We want a slim round robot vacuum cleaner for people in small flats who'll pay about $120 and don't care for an app or a map. It should wander about, turn back at furniture and stair edges, and cope with hard floors and thin rugs. We're a consumer brand, so another firm makes it for us: 60,000 a year, complete for $45 at their gate. They're an injection moulder with hand assembly lines. Their moulds can have side slides, but no lifters or collapsing cores.

It has to run under furniture with 75 mm clear, be at most 370 mm across (soft bristles aside) and weigh no more than 2.5 kg, so that anyone can carry it upstairs. One pass should clean a path at least 210 mm wide, and on at least one side it should reach within 10 mm of a skirting board. It must climb 3 mm edges. We'll print these on the box: 300 ml of dust, 1,600 Pa of suction with the inlet blocked, 6 W at the fan, and 1.7 hours on a charge. Please use our certified battery pack: 7.4 V, 2,100 mAh, 68 x 37 x 19 mm. Our 12 V adapter has a 5.5 x 2.1 mm plug.

People should be able to empty it where it stands, without turning it over. Hair in the floor inlet has to come out without tools. And if a child picks it up, the drives must stop.

---

**What 75 mm of headroom and 2.5 kg ask for**

The hardest moment for the drive is a 3 mm edge that both wheels meet together. I take the full 2.5 kg and let the wheels carry three quarters of it, 9.2 N each. A 50 mm wheel meets a 3 mm edge at a lever of √(25² − 22²) = 11.9 mm, so each wheel needs 9.2 N x 11.9 mm = 0.11 N m. I rate the drives at 0.12 N m, with 0.5 N m for short peaks. At 78 rpm the robot moves at 0.2 m/s.

The suction fixes the fan's tip speed. Taking half of ρu² as the pressure with the inlet blocked, 1,600 Pa needs u = √(2 x 1,600 / 1.2) = 52 m/s. A 60 mm impeller reaches that at 16,400 rpm. A 40 mm one would need 24,700 rpm, and the cheap 24 mm brushed motor I want runs at only 20,000 without load. The price therefore decides on the larger, slower wheel.

**Where the dust sits**

The robot stands on two wheels in line with its centre and a caster in front. A bin behind the wheels would make the caster lighter as it fills. In front, 89 mm ahead of the axle, its 150 g of dust presses the caster down. The bin goes there, and so does the battery, on edge in the left front corner. Fan and main board share the rear.

The bin averages about 6,400 mm² inside over 48.5 mm of height: 310 ml, less a few for its cover. A roller just behind it throws dirt forward through a flap. Air leaves the bin through a mesh strainer and a pleated filter, passes over the roller in a duct, and drops under the fan. The fan's stack sets the height: the duct's roof below the fan is at 19.5 mm, the motor's tags end at 62 mm, and the cover closes above them at 66 mm.

**Cleaning wider than the roller**

The wheel cases stand 176 mm apart, and the roller with its drive must fit between them. A 31 mm motor on the roller's end would take more width than the 18 mm drive case I use. So the motor lies behind the roller, and a toothed belt (16 to 44) and one gear pair (12 to 30) bring 8,300 rpm down to 1,200 at most.

The rest of the path comes from a corner brush with four tufts. Its tips sweep a 60 mm radius, and together with the roller they clean 237 mm. A second brush would cost another motor and gear train, and would need the battery's corner. One brush, on the right, it is.

**One gear train, three times**

A worm would give the wheels' reduction in one step, but at about 45 % efficiency the 0.98 W at the wheel would take 2.2 W from the motor. Three spur stages of 12 to 48 teeth give 64 to 1. At 90 % each the motor gives 0.12 / (64 x 0.73) = 2.6 mN m at 5,000 rpm, or 1.35 W, within its 1.5 W. The last pinion sees 0.5 N m / 14.4 mm = 35 N at the peak. On a 4.5 mm face at module 0.6, with a form factor near 0.3, that is 43 MPa, which acetal takes for short peaks, as it yields at about 60 MPa.

The corner brush uses the same pinion and the same first and second gears, so three small moulds serve nine gears in each robot. Acetal runs on nylon throughout; only the output wheels differ.

Three supports always touch a flat floor, so the springs aren't there for that. They let the wheels reach down when the belly rides on an edge. Each gear case is itself the arm: it swings 14 degrees about a 3 mm pin, which lowers the wheel by 14 mm. A spring of about 16.5 N on a 14 mm lever gives 16.5 x 14 / 60 = 3.9 N at the wheel. That is less than the wheel's share of the weight, so the arm normally rests on its upper stop. After 12 mm of drop a finger on the case clicks a lever switch, and either switch stops the drives. This is also how the robot knows that it has been picked up.

**Feeling its way**

The bumper covers the front half and slides back 3 mm. Two springs hold it forward against two lever switches, which let go within 1.1 mm. Three infrared pairs look out through polycarbonate windows and four look down. The front two of these four sit 16 mm ahead of the trailing caster's contact. If the robot brakes at 3 m/s², it needs 7 mm from 0.2 m/s.

**Moulds that open straight**

At 60,000 a year and about 45 seconds a shot, one cavity makes a large piece in 750 hours, so single-cavity steel moulds suffice. Casing, chassis, cases and bin are ABS: 3 mm for cover and chassis, 2 to 2.5 mm for the bumper and most inner walls. Gears, bushes and impeller are acetal or nylon; windows and lid hinges are polycarbonate. Gaskets and scraper are die cut. Without lifters, every undercut needs a slide or an opening through which the mould can reach it. The guard under the roller has such openings below its hooks, and the faces where the steel shuts lean 3 degrees.

Motors, switches, belt, filter and connectors are bought. Every lead ends in a keyed plug, and only leads of one kind share a type. Most run high, clear of the tyres, with slack at the arms and the bumper.

**Building and emptying it**

The chassis lies on the bench and nearly everything drops in from above: brush gears, roller unit, wheel modules, duct, fan, boards, bumper, bin. The cover goes on last. Then the robot is turned over for the cover's eight screws, battery, guard and corner brush.

The owner lifts a half-moon lid by a finger scoop and pulls the bin out by a wire handle. The filter then comes forward by its tab. Underneath, two thumb latches free the guard and the roller tilts out.

**Check**

- Furniture with 75 mm clear: met, 66 mm high.
- 370 mm across: met, 332 mm front to rear with the bumper out.
- 2.5 kg: to be tested; I estimate 2.0 kg.
- Path of 210 mm: met, 237 mm.
- Skirting within 10 mm: met on the right, where the tips stop about 4 mm short of the body's widest line. The left side has no brush.
- 3 mm edges: the skirt clears 5 mm, the ramped guard 4 mm, and the torque suffices. Grip is to be tested.
- 300 ml: met only as the volume up to the cover, and missed in use; how far it fills is to be tested. Dust covers the inlet at about 140 ml and reaches the air outlet at about 190 ml, and from there the suction will fall. Keeping 300 ml below the outlet would take 110 ml / 6,400 mm² = 17 mm more height, so 83 mm in all. May the box give 300 ml as the bin's volume instead?
- 1,600 Pa: to be tested. 6 W: met at the pack's nominal voltage, as the controller holds the fan to 0.8 A x 7.4 V = 5.9 W.
- 1.7 hours: to be tested. With the roller at full speed, 2.1 Ah / 1.3 A would give only 1.6 hours. The controller must therefore slow the roller until it draws 0.07 A less, which saves about 0.5 W, and 2.1 Ah / 1.23 A gives 1.7 hours. The model's notes still reckon with 1.3 A. The slower roller's pick-up must be tested, and so must the run time, which takes the whole pack. If it falls short, I'll have to ask you for a shorter time on the box.
- Hard floors, thin rugs, stairs and furniture: to be tested. Just after reversing, or when the robot has been set down, the caster can point forward, and then the 16 mm lead is gone. After each reverse, each lift and each switching on, the controller must therefore turn the robot 30 degrees on the spot. That takes the caster 72 mm sideways, nine times its trail, so that it stands crosswise, which leaves 8 mm. For the next 30 mm, until the caster trails, the robot must keep to 0.1 m/s, where braking takes 2 mm. This routine isn't in the model's notes yet.
- Emptying where it stands, and hair out of the inlet without tools: met. The corner brush itself needs a screwdriver.
- Drives stop when lifted: switches provided; to be tested.
- Pack and adapter: met; the jack takes the 5.5 x 2.1 mm plug, the charger its 12 V, and the bay is 68.6 x 19.6 mm, with 39.2 mm of height for the 37 mm pack.
- Moulds without lifters or collapsing cores: drawn for it, but not shown piece by piece; every undercut must be checked with the moulder before steel is cut.
- $45: not costed. Shared gears, brushed motors, a single brush and single-cavity moulds serve it, but pieces, moulds and assembly must be priced before the moulds are ordered.

Two more weak spots stay open. The duct is cemented to floor and roller housing, so those don't come apart for repair; if you want them to, gaskets must replace the cement. The exhaust leaves through the floor, where it may stir dust; if a trial shows that it does, the grilles must move to the rear wall.

The model that follows doesn't have room for 300 ml of dust below the air outlet. The tests on stairs and of the stop when lifted hold up release, since the robot could fall on someone or its brushes catch a child's hair; the tests of run time, pick-up and suction and your answer about the bin hold up the printing of the box.

design.py (build123d, millimetres) builds the pieces and their assembly, and ends with product, the parts list, where each made piece names the folder of its shop programs. Its other words: bodies: what moves as one, the first standing still; joins: how the copies of a body hold; joints: a tree, each at 0 in the pose drawn; stops: copies that meet at the end of a range; couples: gears, screws, belts and cables; followers: pushed along until they touch; rolls: how it runs on the floor; springs: their two ends; cables: drawn only; order: each copy with the way it comes from, and how far; show: about six seconds of the product at work; along: threaded on before the wire is fixed; limbs: a latch, tab or flap that bends as part of its piece; yearly: how many are made in a year; spec: the ratings, loads, sizes and flows of such a product; drives: what moves each axis; tools: tool points with their payload. Part 1 of 4:

FILE: design.py
"""Slim round robot vacuum: two sprung drive wheels, a caster, a corner brush, a roller, a fan and a 300 ml bin.

It drives toward -y. Angles round the rim count from the front, toward +x. The robot's own right side is -x.
"""

import math
from functools import cache

from build123d import *


# Moulding and fits
SHELL, WALL, THIN, RIB = 3, 2.5, 2, 1.8  # outer casing, inner walls, small cases, a rib's tip
DRAFT, RIB_DRAFT = 1, 0.6
SHUT_OFF = 3  # lean of the edges at which the halves of a mould shut on each other
CORNER_R, ROOT_R = 1, 0.6  # inside corners between walls, and at the roots of thin ribs
GATE_ROOM = 0.6  # left free for the scar of a gate
PLAY = 0.2  # running fits, on the diameter
LEAD_IN = 0.3
SCREW, PILOT, CLEAR, BOSS = 2.9, 2.3, 3.2, 6.4  # thread-forming screw 2.9, its holes and its boss
SMALL_SCREW, SMALL_PILOT, SMALL_CLEAR, SMALL_BOSS = 2.2, 1.75, 2.5, 5  # the same for 2.2
CUP_D, CUP_H, CUP_WEB = 9.4, 4.6, 2  # sunk screw seat of the battery door
FOOT_D, FOOT_Z = 11, 17.5  # hollow foot that slips over a boss of the chassis
BOARD_T = 1.6

# Body
BODY_R = 164.5
SKIRT_Z, WAIST_Z, WALL_TOP, COVER_Z = 5, 38, 52, 54
BELLY_Z = 6.5  # underside of the chassis
DECK_Z = BELLY_Z + SHELL
LIP_R, LIP_TOP, RUNNER_AT = 158.4, 33, 84  # the chassis's wall behind the bumper
SPLIT_Y = 1  # where the fixed rear wall begins
RIM_IN_R, RIM_SCREW_R, RIM_SCREWS, TONGUE_SCREWS = 151.5, 155.5, (-130, -72, 72, 130), (-5, 5)
FRONT_PILLARS = [(-31, -130.5), (31, -130.5)]  # they also guide the bumper
PILLARS = [(s * x, y) for x, y in ((126, -75), (137, 50), (84, 119)) for s in (-1, 1)]
PILLAR_D, PILLAR_BORE, PILLAR_TOP, SLEEVE_TOP = 10, 6.6, 50, WAIST_Z + 0.3
VENTS = [(159, 137), (126, 130)]  # exhaust grilles: angle and radius
SOUND_AT = (-38, 37)  # slots for the buzzer
VENT_L, VENT_W, VENT_PITCH, VENT_SLOTS = 26, 3, 6, 6
PANEL_Y, PANEL_HALF, PANEL_TOP, PANEL_Z = 157, 25, 34, 22  # recess for switch and jack at the rear
SWITCH_X, JACK_X = 9, -11
RIB_TOP, GUSSETS, GUSSET_R = 33, (104, 114, 122, 135, 154, 164), 153  # ribs on the floor, and gussets on the rear wall
COVER_RIBS, COVER_RIB_R, COVER_RING_R, COVER_RIB_Z = (124, 138, 152, 166, 180, 194, 208, 222, 236), 100, 128, 56.5
BAFFLE_TOP = 50  # the walls that muffle the fan and lead its exhaust to the grilles
BAFFLE = [(61, 225), (61, 205), (55, 185), (55, 160), (55, 135), (54, 110)]  # radius and angle about the fan
SKID_X, SKID_Y, SKID_RAMP = 12, (118, 142), 15  # runners that keep the tail off the floor, level with the skirt and ramped at both ends

# Top cover
FIELD_Z, CREST_Z, TOP_Z = 62.5, 65, 66
CREASE_R, CREST_R, ROLL_R = 145, 151.5, 10
SHIELD_FOOT = [(0, -137), (35, -130), (63, -111), (86, -77), (97, -33), (98, 10), (91, 55), (76, 99), (52, 146)]
SHIELD_TOP = [(0, -131), (32, -125), (58, -108), (77, -81), (85, -44), (81, 0), (70, 45), (53, 95), (30, 146)]
SHIELD_FALL_Y, SHIELD_FALL = 20, 2.4  # from here the shield sinks toward the rear rim
DISH_Y, DISH_R, DISH_Z = -46, 81, 64.3
SCOOP_TOP_Y, SCOOP_Y, SCOOP_Z = -46, -59.3, 59.5
OPENING_R, COLLAR_Z = 79.5, 60
LID_EDGE_Y, LID_T, LID_GAP = -65, 2.2, 0.5
LID_Z = TOP_Z - LID_T
HINGE_Y, HINGE_Z, HINGE_X, LID_SWING = -136, 57, 8, 100
HINGE_PIN_L, HINGE_ARM_W, HINGE_ARM_R, HINGE_EYE_R, HINGE_LUG_X = 36, 7, (13.6, 17.5), 2.2, (12, 20)
CATCH_X, CATCH_Y, CATCH_T, CATCH_BEAD, CATCH_RAMP = 75.7, (-69.5, -65.5), 1.3, 0.6, 35  # two fingers snap the lid shut; it opens at 5 N
BUTTON_Y, BUTTON_D, DIMPLE_D = 14, 23, 30
BUTTON_FLANGE_Z, BUTTON_FLANGE_T, BUTTON_TRAVEL, BUTTON_PLAY = 60, 1.2, 0.25, 0.3
LAMPS, LAMP_D = [(0, -9), (0, -19)], 4
KEY_BOARD_Z, KEY_BOARD_Y, KEY_BOARD_HALF, KEY_SCREWS = 51, (-31, 37), 9, [(0, -27), (0, 33)]
TACT_H = 5

# Bumper and windows
BUMPER_TOP, BUMPER_TRAVEL = WALL_TOP - 1, 3
BUMPER_LEAD = 2  # at rest it stands so far ahead of the cover, and the windows' beads by its whole travel
BUMPER_END_Y = SPLIT_Y - BUMPER_TRAVEL - 0.2
SHELF_R, SHELF_Z = 155, WAIST_Z - WALL
TAB_X, TAB_Y = 128, (-20, -2)  # the bumper's ends, which bear on springs and switches
BUMPER_SPRING_X, BUMPER_SPRING_L, BUMPER_SPRING_D, BUMPER_SPRING_WIRE = 133.5, 16, 6.5, 0.5
BUMPER_SPRING_Z = (SHELF_Z + WAIST_Z) / 2
MICRO_PITCH, MICRO_T, MICRO_REACH, MICRO_PRESSED = 9.5, 6.4, 7, 8.6  # lever switches: holes, thickness, and the lever's tip when it is pressed 0.5 past its click
MICRO_X, MICRO_Y, MICRO_Z = 149.2, 15, 26.5  # the bumper at rest holds both switches pressed, and lets them go within 1.1 of its travel
FRONT_WINDOW_ARC, SIDE_WINDOW_ARC, SIDE_WINDOW_AT = 44, 56, 58
WINDOW_T, BEAD_Z, BEAD_R, WINDOW_RIB_X = 2.2, 42, 1.1, 16
EYES, EYE_R, EYE_Z = (-50, 0, 50), 153, 41  # obstacle sensor boards
EYE_L, EYE_W, EYE_HOLE_X, EYE_FIN_TOP = 26, 13, 9.5, 48
OPTO_X, SEPTUM = 3.5, 1.3  # each infrared diode and its receiver stand so far to both sides of a black wall
DROPS = [(-13.5, 150), (13.5, 150), (-85, 144), (85, 144)]  # drop sensors: angle and radius; the front pair leads the caster by 16
DROP_L, DROP_Y, DROP_HOLE_X, DROP_Z, DROP_WINDOW = 27, (-5, 7), 10.5, 17.5, (5.2, 8.6)

# Motors: 24.4 mm cans with 2 mm shafts
MOTOR_D, MOTOR_SHAFT, MOTOR_BOSS, MOTOR_SCREW_Y, MOTOR_TAG_Y, MOTOR_TAG_L = 24.4, 2, 6.4, 8.5, 9, 3
LONG_MOTOR, FAN_MOTOR, SHORT_MOTOR = 31, 27, 18
MOTOR_SCREW = {LONG_MOTOR: 3, FAN_MOTOR: 2, SHORT_MOTOR: 2}  # the 370 face has two M3 holes, the smaller cans M2
SHAFT_L, LONG_SHAFT_L, TAIL_L = 8, 10.5, 7.5
PIN_SEAT, KNURL, KNURL_L = 1.98, 0.2, 3  # seat of a 2 mm pin or shaft; a straight knurl stands so far over the diameter
BELT_SLOT = 1  # the roller motor slides so far to tension its belt

# Gear train of the wheels and the corner brush: three stages of 12 to 48
FINE, COARSE, PINION, WHEEL, SHIFT, BACKLASH, PRESSURE_ANGLE = 0.5, 0.6, 12, 48, 0.3, 0.1, 20
STAGE = WHEEL / PINION
SECOND_X = COARSE * (PINION + WHEEL) / 2
FIRST_X = SECOND_X + FINE * (PINION + WHEEL) / 2
MOTOR_X = FIRST_X + FINE * (PINION + WHEEL) / 2
OUTPUT_Z, SECOND_Z, FIRST_Z, GEAR_ROOM = (1.8, 6.3), (6.8, 10), (10.5, 13.5), 16  # the wheels' faces over the case's floor
GEAR_PIN, GEAR_PIN_L, GEAR_PIN_Z, END_PLAY = 2, 18, -1, 0.2
GEAR_RECESS, RECESS_DEPTH = (18.5, 6.5), 1.3  # it thins the web of the two compound gears, and hides their gates
OUTPUT_D, OUTPUT_SHOULDER, POST_D, POST_FLATS = 7, 9.5, 6.8, 5.4
BUSH_WALL, BUSH_L, BUSH_PLAY = 1.5, 2.5, 0.15  # acetal bushes
BUSH_BOSS = OUTPUT_D + 2 * BUSH_WALL + 3.2

# Wheel modules: X from the axle toward the pivot, Y up on the right and down on the left, Z outward from the case's floor
CASE_X, TYRE_D, TYRE_Z, RIM_D, TREADS = 90, 50, (19, 35), 42, 20
AXLE_Z = TYRE_D / 2
PIVOT, PIVOT_D, PIVOT_BORE, PIVOT_TUBE, PIVOT_L, ARM_SWING = (60, 12), 3, 2.98, 3.8, 26, 14
WELL_Y = (-60, -32, 24, 27.5)  # the opening's front at the case and at the tyre, its rear, and the wall behind the tyre
CASE_OUTLINE = [(-21, -17.5), (36, -17.5), (57, -12.5), (65, 5), (65, 17.5), (-21, 17.5)]
CASE_SCREWS, CASE_WALL = [(-17, -13.5), (-17, 13.5), (57, -3.5)], 1.8
CASE_SPLIT = GEAR_ROOM / 2
LEVER_L, LEVER_W, LEVER_EYE, FINGER_T = 14, 7, 2, 1.5
LIFT_X = 15.2  # the wheel-drop switch, outward from the middle of its bracket; it clicks 12 down
COLLAR_END, HUB_SEAT_Z, HUB_WEB_Z = 22, 22.3, 29
BRACKET_X, BRACKET_Z, BRACKET_Y = CASE_X + CASE_SPLIT, 43, (-76, 35)
BRACKET_SCREWS = [(-6, -71), (6, -71), (0, 30)]
MUDGUARD_X, MUDGUARD_Y, MUDGUARD_Z, FENCE_X, FENCE_TOP = 28, 22, TYRE_D + 1.2, 23, 58.5  # it keeps the leads off the tyre
TIE_X, TIE_W, TIE_T = 122, 2.5, 1  # a cable tie holds the ribbon to the motor
ARM_SPRING_L, ARM_SPRING_D, ARM_SPRING_WIRE = 65, 6, 0.8  # its length inside the hooks, from the lever's eye to the anchor's notch
ARM_SPRING_Y, ARM_SPRING_Z = LEVER_EYE / 2 - PIVOT[0], AXLE_Z + PIVOT[1] + LEVER_L
VANE_R, VANES, ENCODER_R, ENCODER_TAIL = 7.3, 6, 11.5, 15

# Corner brush
BRUSH_AT, BRUSH_R, BRUSH_ARMS, BRUSH_POSE, BRUSH_ARM_OFFSET = (-101, -94), 59, 4, 210, 7
TUFT_W, TUFT_T, TUFT_ROOT = 6, 1.4, 2.5
BRUSH_BOX_TURN, BRUSH_BOX_Z = -37.5, 15
BRUSH_WEB_AT = -49  # a low web closes the slit between the gear case and the bin's well
BRUSH_BOX_SCREWS = [(-17.5, -8.5), (60, 9), (20, 17)]
BRUSH_HUB_Z, BRUSH_HUB_R, BRUSH_SOCKET_Z = (5.3, 12.1), 12, 8.8  # the hub lies in its recess, above the skirt's edge
TUFT_START, TUFT_EXIT, TUFT_Z, TUFT_SLOPE = 1, 7, 10, 25

# Caster
CASTER_Y, CASTER_TRAIL, CASTER_D, CASTER_W = -138, 8, 16, 10
CASTER_WELL, CASTER_PLATE, CASTER_ROOF, CASTER_TOP = 35, 31, 22, 34
STEM_D, STEM_L, STEM_Z, THRUST_D, CLIP_GROOVE, CLIP_D, CLIP_T = 3, 22, 15, 5, 2.3, 6, 0.6  # steel stem, under a DIN 6799 clip

# Roller, its housing and its guard
ROLLER_Y, ROLLER_R, CORE_D, CORE_X, CORE_BORE, CORE_HEX = -33.5, 20, 15, (-61.6, 78.2), 9, 8.4
HEX_FLARE, HEX_DEPTH, HEX_PLAY = 3, 6, 0.3  # the socket's mouth is flared, so that the roller tilts out through the floor; the peg drives behind it
TUFTS, TUFT_PITCH, TUFT_FIRST_X, TUFT_TWIST = 36, 3.7, -56, 90  # they wind round the core, and their tracks overlap
TUFT_BOSS_D, TUFT_BOSS_R, TUFT_DEPTH = 4.4, 10.5, 4
FELT_D, FELT_T, BUSH_BLOCK = 20, 1, 10
HOUSING_X, HOUSING_Y, TUNNEL_R, ROOF_Z, HOUSING_TOP = (-68.5, 84), -59, 22, 44.3, 56.5
HOUSING_FEET = [(-52, -4.5), (7, -4.5)]
DIRT_PORT, FILTER_PORT, AIR_PORT_X = (-40, 50, 19, 32), (-58, 62, 39, 53.5), (18, 59.5)  # x0, x1, z0, z1
FILTER_DEPTH, FILTER_DRAFT, FILTER_BOX_Y, PLEATS, PULL_TAB = 12, 1.6, -32, 58, (16, 9)  # the filter lies in a pocket behind the bin
MOUTH = (-65.5, 81, -54, -12)
GUARD_Z, GUARD_Y, GUARD_RAMP, BAR_STATIONS = 4, (-60, 7), 25, (11, 24)  # each of its two bars takes the place of a tuft
GUARD_BARS = [TUFT_FIRST_X + k * TUFT_PITCH for k in BAR_STATIONS]
HOOKS, HOOK_W, HOOK_TOE, HOOK_STEM = (-52, 8, 68), 8.6, 1.5, 0.3  # the guard hooks in at its leading edge
LATCHES, LATCH_W, LATCH_Y, LATCH_TOP, LATCH_T, LATCH_BARB = (-30, 72), 10, (-5, 3), 19, 1.3, 0.8  # and two thumbs let go of its rear
SCRAPER_Y, SCRAPER_Z, SCRAPER_T, SCRAPER_L = -14.3, 6, 0.8, 11.5  # it trails at the angle of the guard's ramps

# Roller drive: X forward from the roller's axis, Y up, Z outward from the case's floor
ROLLER_TEETH, ROLLER_MESH, JOURNAL_D = 30, 108, 10
BELT_PITCH, BELT_W, BELT_TEETH, BIG_PULLEY, SMALL_PULLEY, BELT_TURN = 2, 6, 79, 44, 16, 185  # GT2 belt, 158 long
BELT_LAND, BELT_BACK = 0.254, 0.376
DRIVE_GEAR_Z, PULLEY_Z, DRIVE_ROOM, DRIVE_PIN_L = (1.8, 5.5), (7, 13.7), 14.2, 16
MOTOR_FLANGE_D, MOTOR_FLANGE_Z = 12.7, (13.5, 14.5)  # the two pulleys are flanged on opposite sides, so that the belt runs between them
DRIVE_BUSH_L, DRIVE_BOSS_D, DRIVE_BOSS_Z = 8, 16.5, -7.4  # the boss also centres the case in the housing's end
DRIVE_SCREWS, DRIVE_MOUNTS, DRIVE_SEAT_Z = [(16, 2), (-30, 23), (-63, 6)], [(19, 27.5), (-25, -3.5)], 12

# Duct and fan
DUCT_X, DUCT_Y, DUCT_TOP, PLENUM_R, PLENUM_TOP = (14.5, 64), 6.5, 56.3, 48, 19.5
DUCT_FEET = [(10, 13), (68.5, 13)]
CEMENT, DUCT_LIP = 0.1, (1.3, 2)  # the duct is cemented airtight: over a lip on the floor, and on to the roller housing
FAN_AT, FAN_INLET, FAN_PAD_T, VOLUTE_Z = (42, 62), 27.4, 2, (20.8, 30)
FAN_SCREW_R, FAN_SCREWS = 53, (95, 215, 335)
SCROLL_R, SCROLL_STEP, SCROLL_TONGUE, SCROLL_OUTLET = 33.5, 3, 45, 16
IMPELLER_D, IMPELLER_EYE, IMPELLER_Z, IMPELLER_T, BLADES, BLADE_SEAT = 60, 24, (23.4, 28.2), 1.2, 7, 0.3

# Dust bin
BIN_R, BIN_HALF, BIN_Y, BIN_Z, BIN_TOP, BIN_WALL, BIN_CORNER, BIN_LEAD_IN = 79, 70, (-118, -60.2), 8.5, 58.5, 1.5, 4, 2
BIN_COVER_T, BIN_PLUG_H, WELL_TOP = 1.6, 4.5, 56.5
GATE_POCKET_D = 10  # in the bin's seat, for the scar of its sprue
BAIL_D, BAIL_Y, BAIL_GRIP, BAIL_ANGLE, BAIL_BENDS, BAIL_END_X = 1.6, -72.5, 50, 30, (2, 10), 67.2  # the wire handle
EAR_R, EAR_HOLE = 2.5, 2.4  # it hangs loose in two ears of the tub
BAIL_Z = BIN_TOP + BIN_COVER_T + BAIL_D / 2
DIP, DIP_DEPTH = (-14, 14, -109, -95), 3  # room for a fingertip under the handle
OUTLET, STRAINER_BARS, STRAINER_BEAD, STRAINER_REBATE, MESH_T, FLAP_T = (-57, 61, 40, 52.5), 7, 0.45, 0.7, 0.2, 0.3
PORT_FOAM, PORT_BAND = 3, 3
SEAL_GAP, SEAL_SQUEEZE = 1.8, 0.45

# Battery and main board
PACK_L, PACK_W, PACK_H = 68, 37, 19  # two 18650 cells side by side
BAY_ANGLE, BAY_R, BAY_SHIFT = 36, 129, -5  # the pack stands on edge at the front, so that its weight keeps the caster down
BAY_L, BAY_W, BAY_ROOF, DOOR_SCREWS = PACK_L + 0.6, PACK_H + 0.6, 47.7, [(24, 17.5), (-16, -17.5)]
NICHE, NICHE_ROOF, INLINE_AT = (-7, 17, -25.5, -8), 31, (5, -18)  # room for the pack's plug
INLINE_SIZE, INLINE_Z = (10.4, 6.8), (19.5, 27.5, 43.5)  # JST SM: foot of the plug, mouth and end of the receptacle
MAIN_AT, MAIN_Z, MAIN_L, MAIN_W = (-64, 74), 36, 96, 62
MAIN_SCREWS = [(x, y) for x in (-44, 44) for y in (-27, 27)]
ZH, PH, XH = (1.5, 3, 3.5, 4.5, 5.6), (2, 3.9, 4.5, 6, 8), (2.5, 4.9, 5.75, 7, 9.8)  # JST series: pitch, length beyond the pins, width, height, height with its plug
SOCKET_PITCH = PH[0]
POWER_SOCKETS = {"battery": "Supply", "switch": "Switch", "jack": "Charger"}  # XH, each with its own number of ways
SIGNAL_SOCKETS = ("right bump", "left bump", "right lift", "left lift")  # ZH, so that a switch's lead doesn't fit a motor's socket
SOCKETS = {  # on the main board: ways, x, y, turn
    "roller": (2, -35, -26, 0), "key": (4, -24, -26, 0), "left wheel": (5, -10, -26, 0), "left drop": (3, 2.5, -26, 0),
    "left bump": (2, 10.3, -25.9, 0), "left eye": (3, 21.5, -26, 0), "left front drop": (3, 32, -26, 0),
    "front eye": (3, 43, -16, 90), "fan": (2, 43, -2, 90),
    "brush": (2, -43, -18.5, 90), "right eye": (3, -43, -9.5, 90), "right front drop": (3, -43, 0, 90), "right drop": (3, -43, 9.5, 90), "right bump": (2, -43, 18.5, 90),
    "right wheel": (5, -31, 26, 0), "right lift": (2, -19.5, 26, 0), "left lift": (2, -11.5, 26, 0),
    "battery": (3, 10, 26, 0), "jack": (4, 22.3, 25.7, 0), "switch": (2, 33.5, 26, 0),
}
SERIES = {name: XH if name in POWER_SOCKETS else ZH if name in SIGNAL_SOCKETS else PH for name in SOCKETS}


def sin(angle):
    return math.sin(math.radians(angle))


def cos(angle):
    return math.cos(math.radians(angle))


def tan(angle):
    return math.tan(math.radians(angle))


def polar(r, angle, centre=(0, 0)):
    return centre[0] + r * cos(angle), centre[1] + r * sin(angle)


def at_rim(angle, r, z=0):
    """A place on the rim, whose -y points outward."""
    return Rot(Z=angle) * Pos(0, -r, z)


def belt_centres():
    """The distance between the pulleys at which the belt is taut."""
    big, small, apart = BIG_PULLEY_R, SMALL_PULLEY_R, BELT_PITCH * BELT_TEETH / 3
    for _ in range(20):
        lean = math.asin((big - small) / apart)
        apart = (BELT_PITCH * BELT_TEETH - big * (math.pi + 2 * lean) - small * (math.pi - 2 * lean)) / 2 / math.cos(lean)
    return apart


BIG_PULLEY_R, SMALL_PULLEY_R = (n * BELT_PITCH / 2 / math.pi for n in (BIG_PULLEY, SMALL_PULLEY))
BELT_CENTRES = belt_centres()
BELT_LEAN = math.degrees(math.asin((BIG_PULLEY_R - SMALL_PULLEY_R) / BELT_CENTRES))
PULLEY_AT = polar(FINE * (PINION + ROLLER_TEETH) / 2, ROLLER_MESH)
ROLLER_MOTOR_AT = polar(BELT_CENTRES, BELT_TURN, PULLEY_AT)
LIFT_Z = BRACKET_Z + WALL
LIFT_Y = -PIVOT[0] - (LEVER_W / 2 - FINGER_T) / cos(ARM_SWING) + (LIFT_Z + 5 - AXLE_Z - PIVOT[1]) * tan(ARM_SWING) + MICRO_PRESSED

# Frames of the sub-assemblies
SIDES = {"right": -1, "left": 1}
MODULE = {s: Plane((s * CASE_X, 0, AXLE_Z), x_dir=(0, -1, 0), z_dir=(s, 0, 0)).location for s in (-1, 1)}
DRIVE = Plane((HOUSING_X[0] - THIN, ROLLER_Y, ROLLER_R), x_dir=(0, -1, 0), z_dir=(-1, 0, 0)).location
ROLLER = Pos(0, ROLLER_Y, ROLLER_R)
BRUSH_BOX = Pos(*BRUSH_AT, BRUSH_BOX_Z) * Rot(Z=BRUSH_BOX_TURN)
BAY = at_rim(BAY_ANGLE, BAY_R) * Pos(BAY_SHIFT, 0)
BRUSH_HUB = Pos(*BRUSH_AT) * Rot(Z=BRUSH_POSE)
BUMPER = Pos(0, -BUMPER_LEAD)
SCRAPER = Pos(0, SCRAPER_Y, SCRAPER_Z) * Rot(X=-GUARD_RAMP) * Pos(Z=-SCRAPER_T)
BIN_BACK = Pos(0, BIN_Y[1], BIN_TOP) * Rot(X=90 - DRAFT) * Pos(0, -BIN_TOP)  # on the bin's rear face: Y is the height, Z points into the bin
HOUSING_FACE = Pos(0, HOUSING_Y, DECK_Z) * Rot(X=90 - DRAFT) * Pos(0, -DECK_Z)
PANEL = Pos(0, PANEL_Y, BELLY_Z) * Rot(X=-90 - DRAFT) * Pos(0, BELLY_Z - PANEL_Z)
BRUSH_TUFTS = [Rot(Z=k * 360 / BRUSH_ARMS) * Pos(TUFT_START, -BRUSH_ARM_OFFSET, TUFT_Z) * Rot(Y=TUFT_SLOPE) for k in range(BRUSH_ARMS)]
ROLLER_TUFTS = [Pos(TUFT_FIRST_X + k * TUFT_PITCH) * Rot(X=k * TUFT_TWIST) * Pos(Z=TUFT_BOSS_R - TUFT_DEPTH) for k in range(TUFTS) if k not in BAR_STATIONS]
RIM_BOSSES = [*[at_rim(a, RIM_SCREW_R) for a in RIM_SCREWS], *[Pos(s * sum(HINGE_LUG_X) / 2, HINGE_Y + y) for s in (-1, 1) for y in TONGUE_SCREWS]]
FAN_BOSSES = [polar(FAN_SCREW_R, a, FAN_AT) for a in FAN_SCREWS]


# Sketches and features that many pieces share

def disc(d, bore=0):
    with BuildSketch() as outline:
        Circle(d / 2)
        if bore:
            Circle(bore / 2, mode=Mode.SUBTRACT)
    return outline.sketch


def pad(x0, x1, y0, y1, r=0):
    with BuildSketch() as outline:
        with Locations(((x0 + x1) / 2, (y0 + y1) / 2)):
            Rectangle(abs(x1 - x0), abs(y1 - y0))
        if r:
            fillet(outline.vertices(), r)
    return outline.sketch


def tile(length, width, r=0):
    return pad(-length / 2, length / 2, -width / 2, width / 2, r)


def grown(port, by, r=0):
    x0, x1, y0, y1 = port
    return pad(x0 - by, x1 + by, y0 - by, y1 + by, r)


def figure(*corners):
    """A polygon; a third number rounds that corner."""
    with BuildSketch() as outline:
        with BuildLine():
            Polyline(*[c[:2] for c in corners], close=True)
        make_face()
        for x, y, *radius in corners:
            if radius:
                fillet(outline.vertices().sort_by_distance((x, y))[0], radius[0])
    return outline.sketch


def hull(*circles):
    """The outline round circles (x, y, r), which are listed anticlockwise."""
    pairs = list(zip(circles, circles[1:] + circles[:1]))
    normals = [math.degrees(math.atan2(b[1] - a[1], b[0] - a[0]) - math.acos((a[2] - b[2]) / math.dist(a[:2], b[:2]))) for a, b in pairs]
    with BuildSketch() as outline:
        with BuildLine():
            for (a, b), before, after in zip(pairs, normals[-1:] + normals, normals):
                CenterArc(a[:2], a[2], before, (after - before) % 360)
                Line(polar(a[2], after, a), polar(b[2], after, b))
        make_face()
    return outline.sketch


def offset_in(outline, by):
    with BuildSketch() as inner:
        add(outline)
        offset(amount=-by)
    return inner.sketch


def flatted(d, flats):
    with BuildSketch() as outline:
        Circle(d / 2)
        Rectangle(d + 1, flats, mode=Mode.INTERSECT)
    return outline.sketch


def knurled(d, ridges=12):
    """A straight knurl that stands on the diameter d."""
    return figure(*[polar((d - 0.05 if k % 2 else d + KNURL) / 2, k * 180 / ridges) for k in range(2 * ridges)])


def hexagon(flats):
    with BuildSketch() as outline:
        RegularPolygon(flats / 2, 6, major_radius=False)
    return outline.sketch


def drafted(outline, z0, z1, angle=DRAFT):
    """A solid that has the outline at z0 and narrows toward z1; with a negative angle it widens."""
    with BuildPart() as solid:
        extrude(Pos(Z=z0) * outline, z1 - z0, dir=(0, 0, 1))
        if angle:
            sides = [f for f in solid.faces() if abs(f.normal_at().Z) < 0.5]
            draft(sides, Plane.XY.offset(z0), angle if z1 > z0 else -angle)
    return solid.part


def stand(outline, z0, z1, angle=DRAFT):
    add(drafted(outline, z0, z1, angle))


def sink(outline, z0, z1, angle=DRAFT):
    add(drafted(outline, z0, z1, angle), mode=Mode.SUBTRACT)


def rib(outline, tip, root):
    """A rib or boss that has the outline at its tip."""
    stand(outline, tip, root, -RIB_DRAFT)


def turned(*profile):
    """A solid of revolution about z from (r, z) corners."""
    with BuildPart() as solid:
        revolve(Plane.XZ * figure(*profile), Axis.Z)
    return solid.part


def along_x(profile, x0, x1):
    """A (y, z) outline drawn out from x0 to x1."""
    with BuildPart() as solid:
        extrude(Plane.YZ.offset(x0) * profile, x1 - x0, dir=(1, 0, 0))
    return solid.part


def along_y(profile, y0, y1):
    """An (x, z) outline drawn out from y0 to y1."""
    with BuildPart() as solid:
        extrude(Plane.XZ.offset(-y0) * profile, y1 - y0, dir=(0, 1, 0))
    return solid.part


def sharp_corners(part, hollow=True):
    """The edges at which two faces meet in a sharp corner, a hollow one or an outer one."""
    sides, corners = {}, ShapeList()
    for face in part.faces():
        for edge in face.edges():
            sides.setdefault(edge, []).append((face, edge))
    for (first, edge), (second, _) in (pair for pair in sides.values() if len(pair) == 2):
        middle = edge.position_at(0.5)
        turn = first.normal_at(middle).cross(second.normal_at(middle)).dot(edge.tangent_at(0.5))
        if abs(turn) > 0.05 and (turn < 0) == hollow:
            corners.append(edge)
    return corners


def roots(part, *levels):
    """The inside corners that lie level at these heights."""
    return sharp_corners(part).filter_by(lambda edge: any(all(abs((edge @ t).Z - z) < 0.001 for t in (0, 0.5, 1)) for z in levels))


def uprights(part, hollow=True):
    """The corners that run along z."""
    return sharp_corners(part, hollow).filter_by(lambda edge: abs((edge % 0.5).Z) > 0.9)


def rounded_end(outline, z0, z1, angle=DRAFT, r=CORNER_R):
    """A drafted solid whose edge at z1 is rounded; as a pocket it has no sharp corner at its floor."""
    with BuildPart() as solid:
        stand(outline, z0, z1, angle)
        fillet(solid.edges().filter_by_position(Axis.Z, z1 - 0.001, z1 + 0.001), r)
    return solid.part


def ribs(top, *corners):
    """Ribs on the chassis's floor, from corner to corner."""
    for a, b in zip(corners, corners[1:]):
        rib(hull((*a, RIB / 2), (*b, RIB / 2)), top, DECK_Z)


def bent_rib(top, *corners):
    """One rib on the chassis's floor that bends at its corners."""
    with BuildSketch(mode=Mode.PRIVATE) as outline:
        with BuildLine():
            FilletPolyline(*corners, radius=2 * RIB)
            offset(amount=RIB / 2)
        make_face()
    rib(outline.sketch, top, DECK_Z)


def bore(d, mouth, end, angle=0, mode=Mode.SUBTRACT):
    """A cored hole with a lead-in at its mouth; with an angle it narrows toward its end."""
    inward, tip = math.copysign(LEAD_IN, end - mouth), d / 2 - abs(end - mouth) * tan(angle)
    add(turned((0, mouth), (d / 2 + LEAD_IN, mouth), (d / 2, mouth + inward), (tip, end), (0, end)), mode=mode)


def pilot(mouth, end, small=False, mode=Mode.SUBTRACT):
    """The hole for a thread-forming screw."""
    bore(SMALL_PILOT if small else PILOT, mouth, end, RIB_DRAFT, mode)


def bush_seat(d, mouth, end, length=BUSH_L, angle=0):
    """A seat for the bush of a shaft d, and a clear hole beyond its shoulder."""
    shoulder = mouth + math.copysign(length, end - mouth)
    bore(d + 2 * BUSH_WALL + KNURL, mouth, shoulder, angle)
    sink(disc(d + 1), shoulder, end)


def screw_boss(tip, root, small=False):
    rib(disc(SMALL_BOSS if small else BOSS), tip, root)
    pilot(tip, root, small)


def screw_cup(outside):
    """A sunk seat for a screw's head, in a plate whose outer face is given."""
    stand(disc(CUP_D), outside + 1, outside + CUP_H)
    sink(disc(PILLAR_BORE), outside, outside + CUP_H - CUP_WEB)
    sink(disc(CLEAR), outside, outside + CUP_H, 0)


def hollow_foot():
    stand(disc(FOOT_D), DECK_Z, FOOT_Z + THIN)
    sink(disc(BOSS + 0.7), DECK_Z, FOOT_Z)
    sink(disc(CLEAR), FOOT_Z, FOOT_Z + THIN, 0)


def motor_seat(can, z0, z1, slot=0):
    """Holes, or slots along x, for the face of a 24.4 mm motor: its boss and two screws 17 apart."""
    def opening(d):
        return hull((-slot / 2, 0, d / 2), (slot / 2, 0, d / 2)) if slot else disc(d)

    bore(MOTOR_BOSS + 0.1, z0, z1)
    for y, d in ((0, MOTOR_BOSS + 0.1), *[(s * MOTOR_SCREW_Y, MOTOR_SCREW[can] + 0.3) for s in (-1, 1)]):
        sink(Pos(0, y) * opening(d), z0, z1, 0)


@cache
def gear_outline(module, teeth, shift):
    """Involute teeth, one of them on +x."""
    pitch = module * teeth / 2
    base, tip, root = pitch * cos(PRESSURE_ANGLE), pitch + module * (1 + shift), pitch - module * (1.25 - shift)
    thick = module * (math.pi / 2 + 2 * shift * tan(PRESSURE_ANGLE)) - BACKLASH / 2

    def involute(r):
        angle = math.acos(min(1, base / r))
        return math.tan(angle) - angle

    def flank(r, middle, side):
        return polar(r, middle + side * math.degrees(thick / 2 / pitch + involute(pitch) - involute(r)))

    start, step = max(base, root), 360 / teeth
    edges = []
    for middle in (k * step for k in range(teeth)):
        for side in (-1, 1):
            edges.append(Edge.make_three_point_arc(*[flank(r, middle, side) for r in (start, (start + tip) / 2, tip)]))
            if start > root:
                edges.append(Edge.make_line(flank(root, middle, side), flank(start, middle, side)))
        edges.append(Edge.make_three_point_arc(flank(tip, middle, -1), polar(tip, middle), flank(tip, middle, 1)))
        edges.append(Edge.make_three_point_arc(flank(root, middle, 1), polar(root, middle + step / 2), flank(root, middle + step, -1)))
    with BuildSketch() as outline:
        make_face(edges)
    return outline.sketch


# Top cover, lid and button

def shield_outline(half, z):
    with BuildSketch(Plane.XY.offset(z)) as outline:
        with BuildLine():
            points = [(-x, y) for x, y in half[:0:-1]] + half
            add(Edge.make_spline([Vector(p) for p in points], parameters=list(range(len(points)))))
            Line(points[-1], points[0])
        make_face()
    return outline.sketch


@cache
def cover_skin(inset, bottom):
    """All that lies under the cover's surface, or so far below it."""
    r, field, crest = BODY_R - inset, FIELD_Z - inset, CREST_Z - inset
    end = SHIELD_FOOT[-1][1]
    with BuildPart() as shield:
        loft([shield_outline(SHIELD_FOOT, field), shield_outline(SHIELD_TOP, TOP_Z - inset)], ruled=True)
        with BuildSketch(Plane.YZ):
            with BuildLine():
                fall = TangentArc((SHIELD_FALL_Y, TOP_Z - inset), (end + 1, TOP_Z - inset - SHIELD_FALL), tangent=(1, 0))
                Polyline(fall @ 1, (end + 1, TOP_Z + 1), (SHIELD_FALL_Y, TOP_Z + 1), fall @ 0)
            make_face()
        extrude(amount=BODY_R, both=True, mode=Mode.SUBTRACT)
    with BuildPart() as skin:
        add(turned((0, bottom), (r + (COVER_Z - bottom) * tan(DRAFT), bottom), (r - (crest - COVER_Z) * tan(DRAFT), crest, ROLL_R - inset),
                   (CREST_R + inset / 5, crest, 6 - inset), (CREASE_R + inset / 5, field), (0, field)))
        add(shield.part)
    return skin.part


def dish_section(drop, front, run=0.1):
    """The dish's floor and the finger scoop, and all above them; ahead of the scoop the floor rises, within the run, to the height front."""
    with BuildSketch() as outline:
        with BuildLine():
            scoop = TangentArc((SCOOP_TOP_Y, DISH_Z - drop), (SCOOP_Y, SCOOP_Z - drop), tangent=(-1, 0))
            Polyline(scoop @ 1, (SCOOP_Y - run, front), (-BODY_R, front), (-BODY_R, TOP_Z + 1), (BODY_R, TOP_Z + 1), (BODY_R, DISH_Z - drop), scoop @ 0)
        make_face()
    return along_x(outline.sketch, -BODY_R, BODY_R)


def dish_underside():
    """All above the underside of dish and collar; the mould shuts on its step."""
    return dish_section(SHELL, COLLAR_Z, (COLLAR_Z - SCOOP_Z + SHELL) * tan(SHUT_OFF + 1))


def half_moon(r, edge_y):
    with BuildSketch() as outline:
        with Locations((0, DISH_Y)):
            Circle(r)
        add(pad(-BODY_R, BODY_R, -BODY_R, edge_y), mode=Mode.INTERSECT)
    return outline.sketch


def make_top_cover():
    ring = Pos(0, DISH_Y)
    with BuildPart() as under_dish:
        stand(ring * disc(2 * (DISH_R + THIN)), TOP_Z - 1, SCOOP_Z - SHELL - 1)
        add(dish_underside(), mode=Mode.INTERSECT)
    with BuildPart() as dish:
        stand(ring * disc(2 * DISH_R), TOP_Z, SCOOP_Z - 1, 3)
        add(dish_section(0, LID_Z), mode=Mode.INTERSECT)
    with BuildPart() as bosses:
        with Locations(*PILLARS):
            screw_boss(PILLAR_TOP, TOP_Z)
        with Locations(*FRONT_PILLARS):
            rib(tile(11, 1.2), WAIST_Z + 0.3, TOP_Z)  # holds the bumper's arm down
            screw_boss(WAIST_Z + 0.3, TOP_Z)
        with Locations(*RIM_BOSSES):
            screw_boss(COVER_Z, TOP_Z, small=True)
        for s in (-1, 1):
            rib(pad(s * HINGE_LUG_X[0], s * HINGE_LUG_X[1], HINGE_Y - 2.7, HINGE_Y + 2.7), HINGE_Z - 1, TOP_Z)
        sink(Pos(0, HINGE_Y) * tile(HINGE_PIN_L + 0.4, GEAR_PIN + 0.1), HINGE_Z - 1, HINGE_Z + 1.05, 0)
        with Locations(*[Rot(Z=a) for a in COVER_RIBS]):
            rib(pad(-0.75, 0.75, -BODY_R, -COVER_RIB_R), COVER_RIB_Z, TOP_Z)
        half_step = (COVER_RIBS[1] - COVER_RIBS[0]) / 2
        with Locations(*[at_rim(a + half_step, COVER_RING_R) for a in COVER_RIBS[:-1]]):
            rib(tile(2 * COVER_RING_R * tan(half_step) + 0.4, 1.5), COVER_RIB_Z, TOP_Z)
        add(cover_skin(SHELL / 2, SHELF_Z), mode=Mode.INTERSECT)
    with BuildPart() as cover:
        add(cover_skin(0, COVER_Z))
        add(cover_skin(SHELL, COVER_Z - 1), mode=Mode.SUBTRACT)
        add(bosses.part)
        add(under_dish.part)
        add(dish.part, mode=Mode.SUBTRACT)
        sink(half_moon(OPENING_R, SCOOP_Y + 0.2), SCOOP_Z - SHELL - 1, TOP_Z + 1, -RIB_DRAFT)
        for s in (-1, 1):  # keepers of the lid's catches
            keeper = [(CATCH_X, COVER_Z), (CATCH_X + 2.6, COVER_Z), (CATCH_X + 2.8, COLLAR_Z + 2.5), (CATCH_X + 0.5, COLLAR_Z + 2.5), (CATCH_X + 0.1, COLLAR_Z + 1.5)]
            add(along_y(figure(*[(s * x, z) for x, z in keeper]), CATCH_Y[0] - 1, CATCH_Y[1] + 0.5))
        with Locations((0, BUTTON_Y)):
            rib(disc(BUTTON_D + 2 * THIN), BUTTON_FLANGE_Z + BUTTON_PLAY, DISH_Z - 1)
            add(turned((0, DISH_Z), (DIMPLE_D / 2, DISH_Z), (BUTTON_D / 2 + 1.5, DISH_Z - 0.8), (0, DISH_Z - 0.8)), mode=Mode.SUBTRACT)
            sink(disc(BUTTON_D + 0.6), BUTTON_FLANGE_Z, DISH_Z, -DRAFT)
        with Locations(*LAMPS):
            sink(disc(LAMP_D + 0.1), DISH_Z - SHELL, DISH_Z, 0)
        with Locations(*KEY_SCREWS):
            screw_boss(KEY_BOARD_Z + BOARD_T, DISH_Z - SHELL, small=True)
    return cover.part


def make_rim():
    with BuildPart() as rim:
        stand(disc(2 * BODY_R - 0.4, 2 * RIM_IN_R), WALL_TOP, COVER_Z, 0)
        stand(disc(2 * (BODY_R - SHELL - 0.9), 2 * (BODY_R - SHELL - 2.3)), COVER_Z, COVER_Z + 1.5, 3)  # leads the cover on
        for s in (-1, 1):  # tongues that shut the hinge pin in
            x0, x1 = (s * x for x in HINGE_LUG_X)
            stand(pad(x0, x1, -RIM_IN_R - 1, HINGE_Y + TONGUE_SCREWS[1] + 3.5), WALL_TOP, COVER_Z, 0)
            stand(pad(x0 + s, x1 - s, HINGE_Y - 1.2, HINGE_Y + 1.2), COVER_Z, HINGE_Z - 1)
        with Locations(*RIM_BOSSES):
            sink(disc(SMALL_CLEAR), WALL_TOP, COVER_Z, 0)
    return rim.part


def make_lid():
    with BuildPart() as lid:
        outline = Pos(Z=TOP_Z) * half_moon(DISH_R - LID_GAP, DISH_Y)
        extrude(outline, math.hypot(1.5, LID_T), dir=(0, 1.5, -LID_T))  # the front edge is undercut, so that it swings clear
        sink(pad(-BODY_R, BODY_R, LID_EDGE_Y, 0), LID_Z, TOP_Z, 0)
        with Locations((-HINGE_X, HINGE_Y + 22), (HINGE_X, HINGE_Y + 22)):  # guides for the hinge arms
            with Locations((-HINGE_ARM_W / 2 - 0.7, 0), (HINGE_ARM_W / 2 + 0.7, 0)):
                stand(tile(1.2, 10), LID_Z, LID_Z - 1.5)
        face, crest = CATCH_X - PLAY, COVER_Z - CATCH_BEAD / tan(CATCH_RAMP)  # the catches
        finger = [(face - CATCH_T - 0.1, LID_Z), (face, LID_Z), (face, COVER_Z + PLAY / tan(CATCH_RAMP)), (CATCH_X + CATCH_BEAD, crest), (CATCH_X + CATCH_BEAD, crest - 0.3),
                  (face - 0.3, crest - 2), (face - CATCH_T + 0.1, crest - 2)]
        for s in (-1, 1):
            add(along_y(figure(*[(s * x, z) for x, z in finger]), *CATCH_Y))
    return lid.part


def make_hinge_arm():
    """A gooseneck, drawn about its pin with X rearward and Y up."""
    inner, outer = HINGE_ARM_R
    under, spoke = LID_Z - HINGE_Z, outer - inner
    stop = (DISH_Y - math.sqrt(OPENING_R ** 2 - (HINGE_X + HINGE_ARM_W / 2) ** 2) - HINGE_Y, COLLAR_Z - HINGE_Z)  # the collar's edge
    spoke_angle = math.degrees(math.atan2(stop[1], stop[0]) - math.asin(spoke / 2 / math.hypot(*stop))) - LID_SWING
    with BuildPart() as arm:
        with BuildSketch(mode=Mode.PRIVATE) as outline:
            add(disc(2 * outer, 2 * inner))
            add(figure((0, 0), polar(2 * outer, spoke_angle), (2 * outer, -2 * outer), (2 * outer, under), (0, under)), mode=Mode.INTERSECT)
            add(Rot(Z=spoke_angle) * pad(0, outer - 0.1, -spoke / 2, spoke / 2))
            Circle(HINGE_EYE_R)
            add(pad(inner, 28, under - LID_T, under))
        for s in (-1, 1):
            stand(outline.sketch, 0, s * HINGE_ARM_W / 2, RIB_DRAFT)
        bore(GEAR_PIN + PLAY, HINGE_ARM_W / 2, -HINGE_ARM_W / 2)
    return arm.part


def make_button():
    r, top, stem = BUTTON_D / 2, DISH_Z + 0.2, KEY_BOARD_Z + BOARD_T + TACT_H
    under = BUTTON_FLANGE_Z - BUTTON_FLANGE_T
    with BuildPart() as button:
        add(turned((0, top), (r - 0.1, top, 0.6), (r, BUTTON_FLANGE_Z), (r + 1.8, BUTTON_FLANGE_Z), (r + 1.8, under), (r - 1.5, under), (r - 1.7, top - 1.8), (0, top - 1.8)))
        add(turned((0, top), (4.5, top), (3.5, top - 0.3), (0, top - 0.3)), mode=Mode.SUBTRACT)
        rib(tile(4, 1.1) + tile(1.1, 4), stem, top - 1.8)
    return button.part


def make_light_guide():
    r, collar, foot = LAMP_D / 2, DISH_Z - SHELL, KEY_BOARD_Z + BOARD_T + 1.8
    with BuildPart() as guide:
        add(turned((0, DISH_Z), (r - LEAD_IN, DISH_Z), (r, DISH_Z - LEAD_IN), (r, collar), (r + 1, collar), (r + 1, collar - 1.2), (r - 0.3, collar - 1.2), (r - 0.5, foot), (0, foot)))
    return guide.part


# Bumper and windows

def window_outline(arc, play=0):
    """A window as seen from straight ahead."""
    half = BODY_R * sin(arc / 2) + play
    lean = (WALL_TOP - WAIST_Z) * tan(DRAFT)
    return figure((-half + lean, WAIST_Z, 2), (half - lean, WAIST_Z, 2), (half, BUMPER_TOP + play), (-half, BUMPER_TOP + play))


def from_ahead(outline):
    """An (x, z) outline drawn through the front of the wall."""
    return along_y(outline, -1.5 * BODY_R, -BODY_R / 2)


def window_lugs(arc):
    """The two lugs as seen from straight ahead."""
    half = BODY_R * sin(arc / 2)
    return pad(-half - 3, 2 - half, WAIST_Z + 2.5, WALL_TOP - 2) + pad(half - 2, half + 3, WAIST_Z + 2.5, WALL_TOP - 2)


def ring(outer, inner):
    """A band of the wall's upper part, seam at the rear."""
    return Rot(Z=90) * drafted(disc(2 * outer, 2 * inner), WAIST_Z - 1, WALL_TOP, 0)


def window(arc, bars):
    half, inner = BODY_R * sin(arc / 2), BODY_R - WINDOW_T
    with BuildPart() as pane:
        add(ring(BODY_R, inner))
        add(from_ahead(window_outline(arc)), mode=Mode.INTERSECT)
    with BuildPart() as bead:
        revolve(Plane.YZ * Pos(BODY_R - 0.1, BEAD_Z) * disc(2 * BEAD_R), Axis.Z)
        add(from_ahead(pad(3 - half, half - 3, WAIST_Z, WALL_TOP)), mode=Mode.INTERSECT)
    with BuildPart() as ends:  # the bead turns up at both ends
        add(ring(BODY_R + BEAD_R - 0.3, BODY_R - 0.5))
        upright = pad(-BEAD_R, BEAD_R, BEAD_Z - BEAD_R - 0.1, BUMPER_TOP - 0.5, 1)
        add(from_ahead(Pos(3 - half, 0) * upright + Pos(half - 3, 0) * upright), mode=Mode.INTERSECT)
    with BuildPart() as lugs:  # they lie behind the wall
        add(ring(inner + 0.5, inner - 1.7))
        add(from_ahead(window_lugs(arc)), mode=Mode.INTERSECT)
        add(ring(BODY_R, inner - 0.5) - from_ahead(window_outline(arc, 0.05)), mode=Mode.SUBTRACT)
    with BuildPart() as whole:
        add([pane.part, bead.part, ends.part, lugs.part])
        for x in bars:
            add(from_ahead(pad(x - 0.6, x + 0.6, WAIST_Z + 1, WALL_TOP - 4)) & ring(inner + 0.5, inner - 1.2))
    return whole.part


def make_front_window():
    return window(FRONT_WINDOW_ARC, (-WINDOW_RIB_X, WINDOW_RIB_X))


def make_side_window():
    return window(SIDE_WINDOW_ARC, ())


def make_bumper():
    foot_r, top_r = BODY_R - (WAIST_Z - SKIRT_Z) * tan(1.2), BODY_R - 0.2
    ahead = pad(-2 * BODY_R, 2 * BODY_R, -2 * BODY_R, BUMPER_END_Y)
    eyes, tip_x, peg_y = [BUMPER * at_rim(a, EYE_R) for a in EYES], MICRO_X - MICRO_REACH, MICRO_Y + MICRO_PRESSED
    with BuildSketch() as plan:  # arms, tabs and sensor pads, in one plane with the shelf
        with Locations(*eyes):
            add(pad(-EYE_L / 2, EYE_L / 2, -7, 5, 2))
        for x, y in FRONT_PILLARS:
            add(hull((x, y, 6), (x, -SHELF_R - BUMPER_LEAD + 3, 6.1)))
        for s in (-1, 1):
            add(pad(s * TAB_X, s * (SHELF_R + 4), TAB_Y[0], TAB_Y[1] - 4, 1))
            add(pad(s * TAB_X, s * tip_x, *TAB_Y, 1))
            add(pad(s * (tip_x - 3), s * (tip_x + 4), TAB_Y[0], peg_y + 3, 0.5))  # reaches over the switch
            add(Pos(s * BUMPER_SPRING_X, TAB_Y[1]) * tile(4.4, 14, 1.5))  # enters the spring
    with BuildPart() as bumper:
        add(BUMPER * Rot(Z=90) * turned((foot_r, SKIRT_Z, 0.8), (BODY_R, WAIST_Z), (top_r, BUMPER_TOP), (top_r - THIN, BUMPER_TOP), (BODY_R - WALL, WAIST_Z), (SHELF_R, WAIST_Z),
                                        (SHELF_R, SHELF_Z), (foot_r - THIN - 0.35, SHELF_Z, CORNER_R), (foot_r - THIN, SKIRT_Z)))
        add(drafted(ahead, WAIST_Z, WALL_TOP, RIB_DRAFT) + drafted(ahead, WAIST_Z, SKIRT_Z - 1, SHUT_OFF), mode=Mode.INTERSECT)
        stand(plan.sketch, SHELF_Z, WAIST_Z, 0)
        for s in (-1, 1):  # the pegs behind the switches' levers
            rib(pad(s * (tip_x - 2), s * (tip_x + 1.5), peg_y, peg_y + THIN), MICRO_Z + 1, SHELF_Z)
        with Locations(*[(x, y - BUMPER_TRAVEL / 2) for x, y in FRONT_PILLARS]):
            sink(tile(BOSS + 0.3, BOSS + BUMPER_TRAVEL, BOSS / 2), SHELF_Z, WAIST_Z, 0)
        for angle, arc in ((0, FRONT_WINDOW_ARC), (-SIDE_WINDOW_AT, SIDE_WINDOW_ARC), (SIDE_WINDOW_AT, SIDE_WINDOW_ARC)):
            add(BUMPER * Rot(Z=angle) * from_ahead(window_outline(arc, 0.1)), mode=Mode.SUBTRACT)
        with Locations(*eyes):
            rib(pad(-SEPTUM / 2, SEPTUM / 2, EYE_R - BODY_R + WINDOW_T + 0.3, -1.5), EYE_FIN_TOP, WAIST_Z)  # screens the receiver from its diode
            with Locations((-EYE_HOLE_X, 0), (EYE_HOLE_X, 0)):
                rib(disc(SMALL_BOSS), EYE_Z, WAIST_Z)
            with Locations((-EYE_HOLE_X, 0)):
                stand(disc(SMALL_CLEAR - PLAY), EYE_Z, EYE_Z + 2.2)
            with Locations((EYE_HOLE_X, 0)):
                pilot(EYE_Z, SHELF_Z, small=True)
    return bumper.part


# Chassis

def behind_split():
    """All behind the ends of the rear wall; below the waist they lean, as the mould shuts on them."""
    foot, top = SPLIT_Y - (WAIST_Z - BELLY_Z) * tan(SHUT_OFF), SPLIT_Y + (TOP_Z - WAIST_Z) * tan(RIB_DRAFT)
    return along_x(figure((foot, BELLY_Z), (2 * BODY_R, BELLY_Z), (2 * BODY_R, TOP_Z), (top, TOP_Z), (SPLIT_Y, WAIST_Z)), -2 * BODY_R, 2 * BODY_R)


def bin_outline(inset=0, rear=0):
    """The bin's rim, or an outline so far inside it; rear moves its straight side. The flats leave room for the handle and the lid's catches."""
    with BuildSketch() as outline:
        add(half_moon(BIN_R - inset, BIN_Y[1] - inset + rear))
        add(pad(inset - BIN_HALF, BIN_HALF - inset, BIN_Y[0] + inset, 0), mode=Mode.INTERSECT)
        fillet(outline.vertices().filter_by(lambda corner: corner.Y < BAIL_Y), 20 - inset)
        fillet(outline.vertices().group_by(Axis.Y)[-1], max(BIN_CORNER - inset, 1.5))
    return outline.sketch

def plenum_outline(inset):
    """The duct's footprint, from the roller housing to the fan."""
    with BuildSketch() as outline:
        add([pad(DUCT_X[0] + inset, DUCT_X[1] - inset, -8, FAN_AT[1]), Pos(*FAN_AT) * disc(2 * (PLENUM_R - inset))])
        fillet(outline.vertices().filter_by(lambda corner: 0 < corner.Y < FAN_AT[1] - 1), CORNER_R + inset)
    return outline.sketch


def brush_box_outline(inset=0):
    (x0, y0), (x1, y1), (x2, y2) = BRUSH_BOX_SCREWS
    return hull(*[(x, y, r - inset) for x, y, r in ((x0, y0, 4), (0, 0, 17.6), (MOTOR_X, 0, 14), (x1, y1, 4), (x2, y2, 4), (0, 0, 17.6))])


def gear_floor_bosses():
    """Seats of the two gear pins, on a gear case's floor."""
    for x, top in ((SECOND_X, OUTPUT_Z[0] - END_PLAY), (FIRST_X, SECOND_Z[0] - 2 * END_PLAY)):
        with Locations((x, 0)):
            rib(disc(SMALL_BOSS), top, 0)
            bore(PIN_SEAT, top, GEAR_PIN_Z)


def gear_roof_bosses(can):
    """Seats of the gear pins and the motor, under a gear case's roof."""
    for x, tip in ((SECOND_X, SECOND_Z[1] + END_PLAY), (FIRST_X, FIRST_Z[1] + END_PLAY)):
        with Locations((x, 0)):
            rib(disc(4.5), tip, GEAR_ROOM)
            bore(GEAR_PIN + 0.1, tip, GEAR_PIN_Z + GEAR_PIN_L + 0.1)
    with Locations((MOTOR_X, 0)):
        motor_seat(can, GEAR_ROOM + THIN, GEAR_ROOM)


def panel_holes():
    """For a rocker switch, cut-out 13.5 x 8.5, and the M8 neck of a 5.5 x 2.1 jack."""
    return Pos(SWITCH_X, PANEL_Z) * tile(13.7, 8.6) + Pos(JACK_X, PANEL_Z) * disc(8.2)


def door_outline(play=0):
    """It covers the bay and the niche, and has an ear for each screw."""
    with BuildSketch() as outline:
        add(tile(BAY_L + 2.8 + 2 * play, BAY_W + 2.8 + 2 * play, 2 + play))
        add(grown(NICHE, 1.2 + play, 2 + play))
        for x, y in DOOR_SCREWS:
            add(hull((x, y, CUP_D / 2 + 1.2 + play), (x, 0, CUP_D / 2 + 4 + play)))
    return outline.sketch


def chassis_ribs():
    """They tie the pillars and posts to each other and to the walls."""
    front, side, rear = PILLARS[::2]
    posts = [(MAIN_AT[0] + x, MAIN_AT[1] + y) for x, y in MAIN_SCREWS]

    def to_wall(x, y, r=BODY_R - 2):
        return polar(r, math.degrees(math.atan2(y, x)))

    for s in (-1, 1):
        a, b, c = [(s * -x, y) for x, y in (front, side, rear)]
        ahead = BRACKET_SCREWS[0][1]
        outer = s * (CASE_X + TYRE_Z[1] + 3.4)
        ribs(RIB_TOP, to_wall(*a, LIP_R - 1.5), a, (s * (BRACKET_X + 6), ahead), (s * (BIN_HALF + 1.2), ahead))
        ribs(RIB_TOP, to_wall(*b), b, (outer, WELL_Y[3]))
        ribs(RIB_TOP, to_wall(*c), c)
        ribs(LIP_TOP, (outer, WELL_Y[1]), (outer, WELL_Y[3]), (s * BRACKET_X, BRACKET_SCREWS[2][1]))  # the wheel's well
        for angle in GUSSETS:
            ribs(WALL_TOP - 3, polar(GUSSET_R, s * angle - 90), polar(BODY_R - 2, s * angle - 90))
    ribs(RIB_TOP, side, posts[0], posts[2], posts[3], (posts[3][0], rear[1]))
    ribs(RIB_TOP, posts[0], posts[1])
    for y, end in ((MAIN_AT[1], posts[3][0]), (posts[1][1], polar(*BAFFLE[-2], FAN_AT)[0])):
        ribs(RIB_TOP, (-math.sqrt((BODY_R - 2) ** 2 - y ** 2), y), (end, y))
    ribs(RIB_TOP, (rear[0], posts[0][1]), rear, (PANEL_HALF - 0.5, rear[1]))
    ribs(RIB_TOP, (MAIN_AT[0] + 12, posts[0][1]), (MAIN_AT[0] + 12, math.sqrt((BODY_R - 2) ** 2 - (MAIN_AT[0] + 12) ** 2)))
    bent_rib(BAFFLE_TOP, *[polar(r, angle, FAN_AT) for r, angle in BAFFLE], to_wall(PANEL_HALF + 6, PANEL_Y))
    ribs(BAFFLE_TOP, polar(FAN_SCREW_R + 1, -8, FAN_AT), (-side[0], side[1]))
    ribs(VOLUTE_Z[1] - 2, FAN_BOSSES[1], polar(BAFFLE[0][0] - 1, FAN_SCREWS[1], FAN_AT))
    ribs(VOLUTE_Z[1] - 2, FAN_BOSSES[0], (PANEL_HALF - 0.5, rear[1]))
    ribs(VOLUTE_Z[1] - 2, FAN_BOSSES[2], (BRACKET_X, BRACKET_SCREWS[2][1]))
    ribs(RIB_TOP, (-front[0], front[1]), tuple((BAY * Pos(BAY_L / 2 + 1, -6)).position)[:2])


def chassis_posts():
    """The tall bosses for wheel brackets, bumper switches, fan and main board: place, tip, and whether the screw is a small one."""
    return [*[((s * BRACKET_X + x, y), BRACKET_Z, False) for s in (-1, 1) for x, y in BRACKET_SCREWS],
            *[((s * MICRO_X + x * MICRO_PITCH / 2, MICRO_Y), MICRO_Z, True) for s in (-1, 1) for x in (-1, 1)],
            *[(at, VOLUTE_Z[1], False) for at in FAN_BOSSES],
            *[((MAIN_AT[0] + x, MAIN_AT[1] + y), MAIN_Z, False) for x, y in MAIN_SCREWS]]
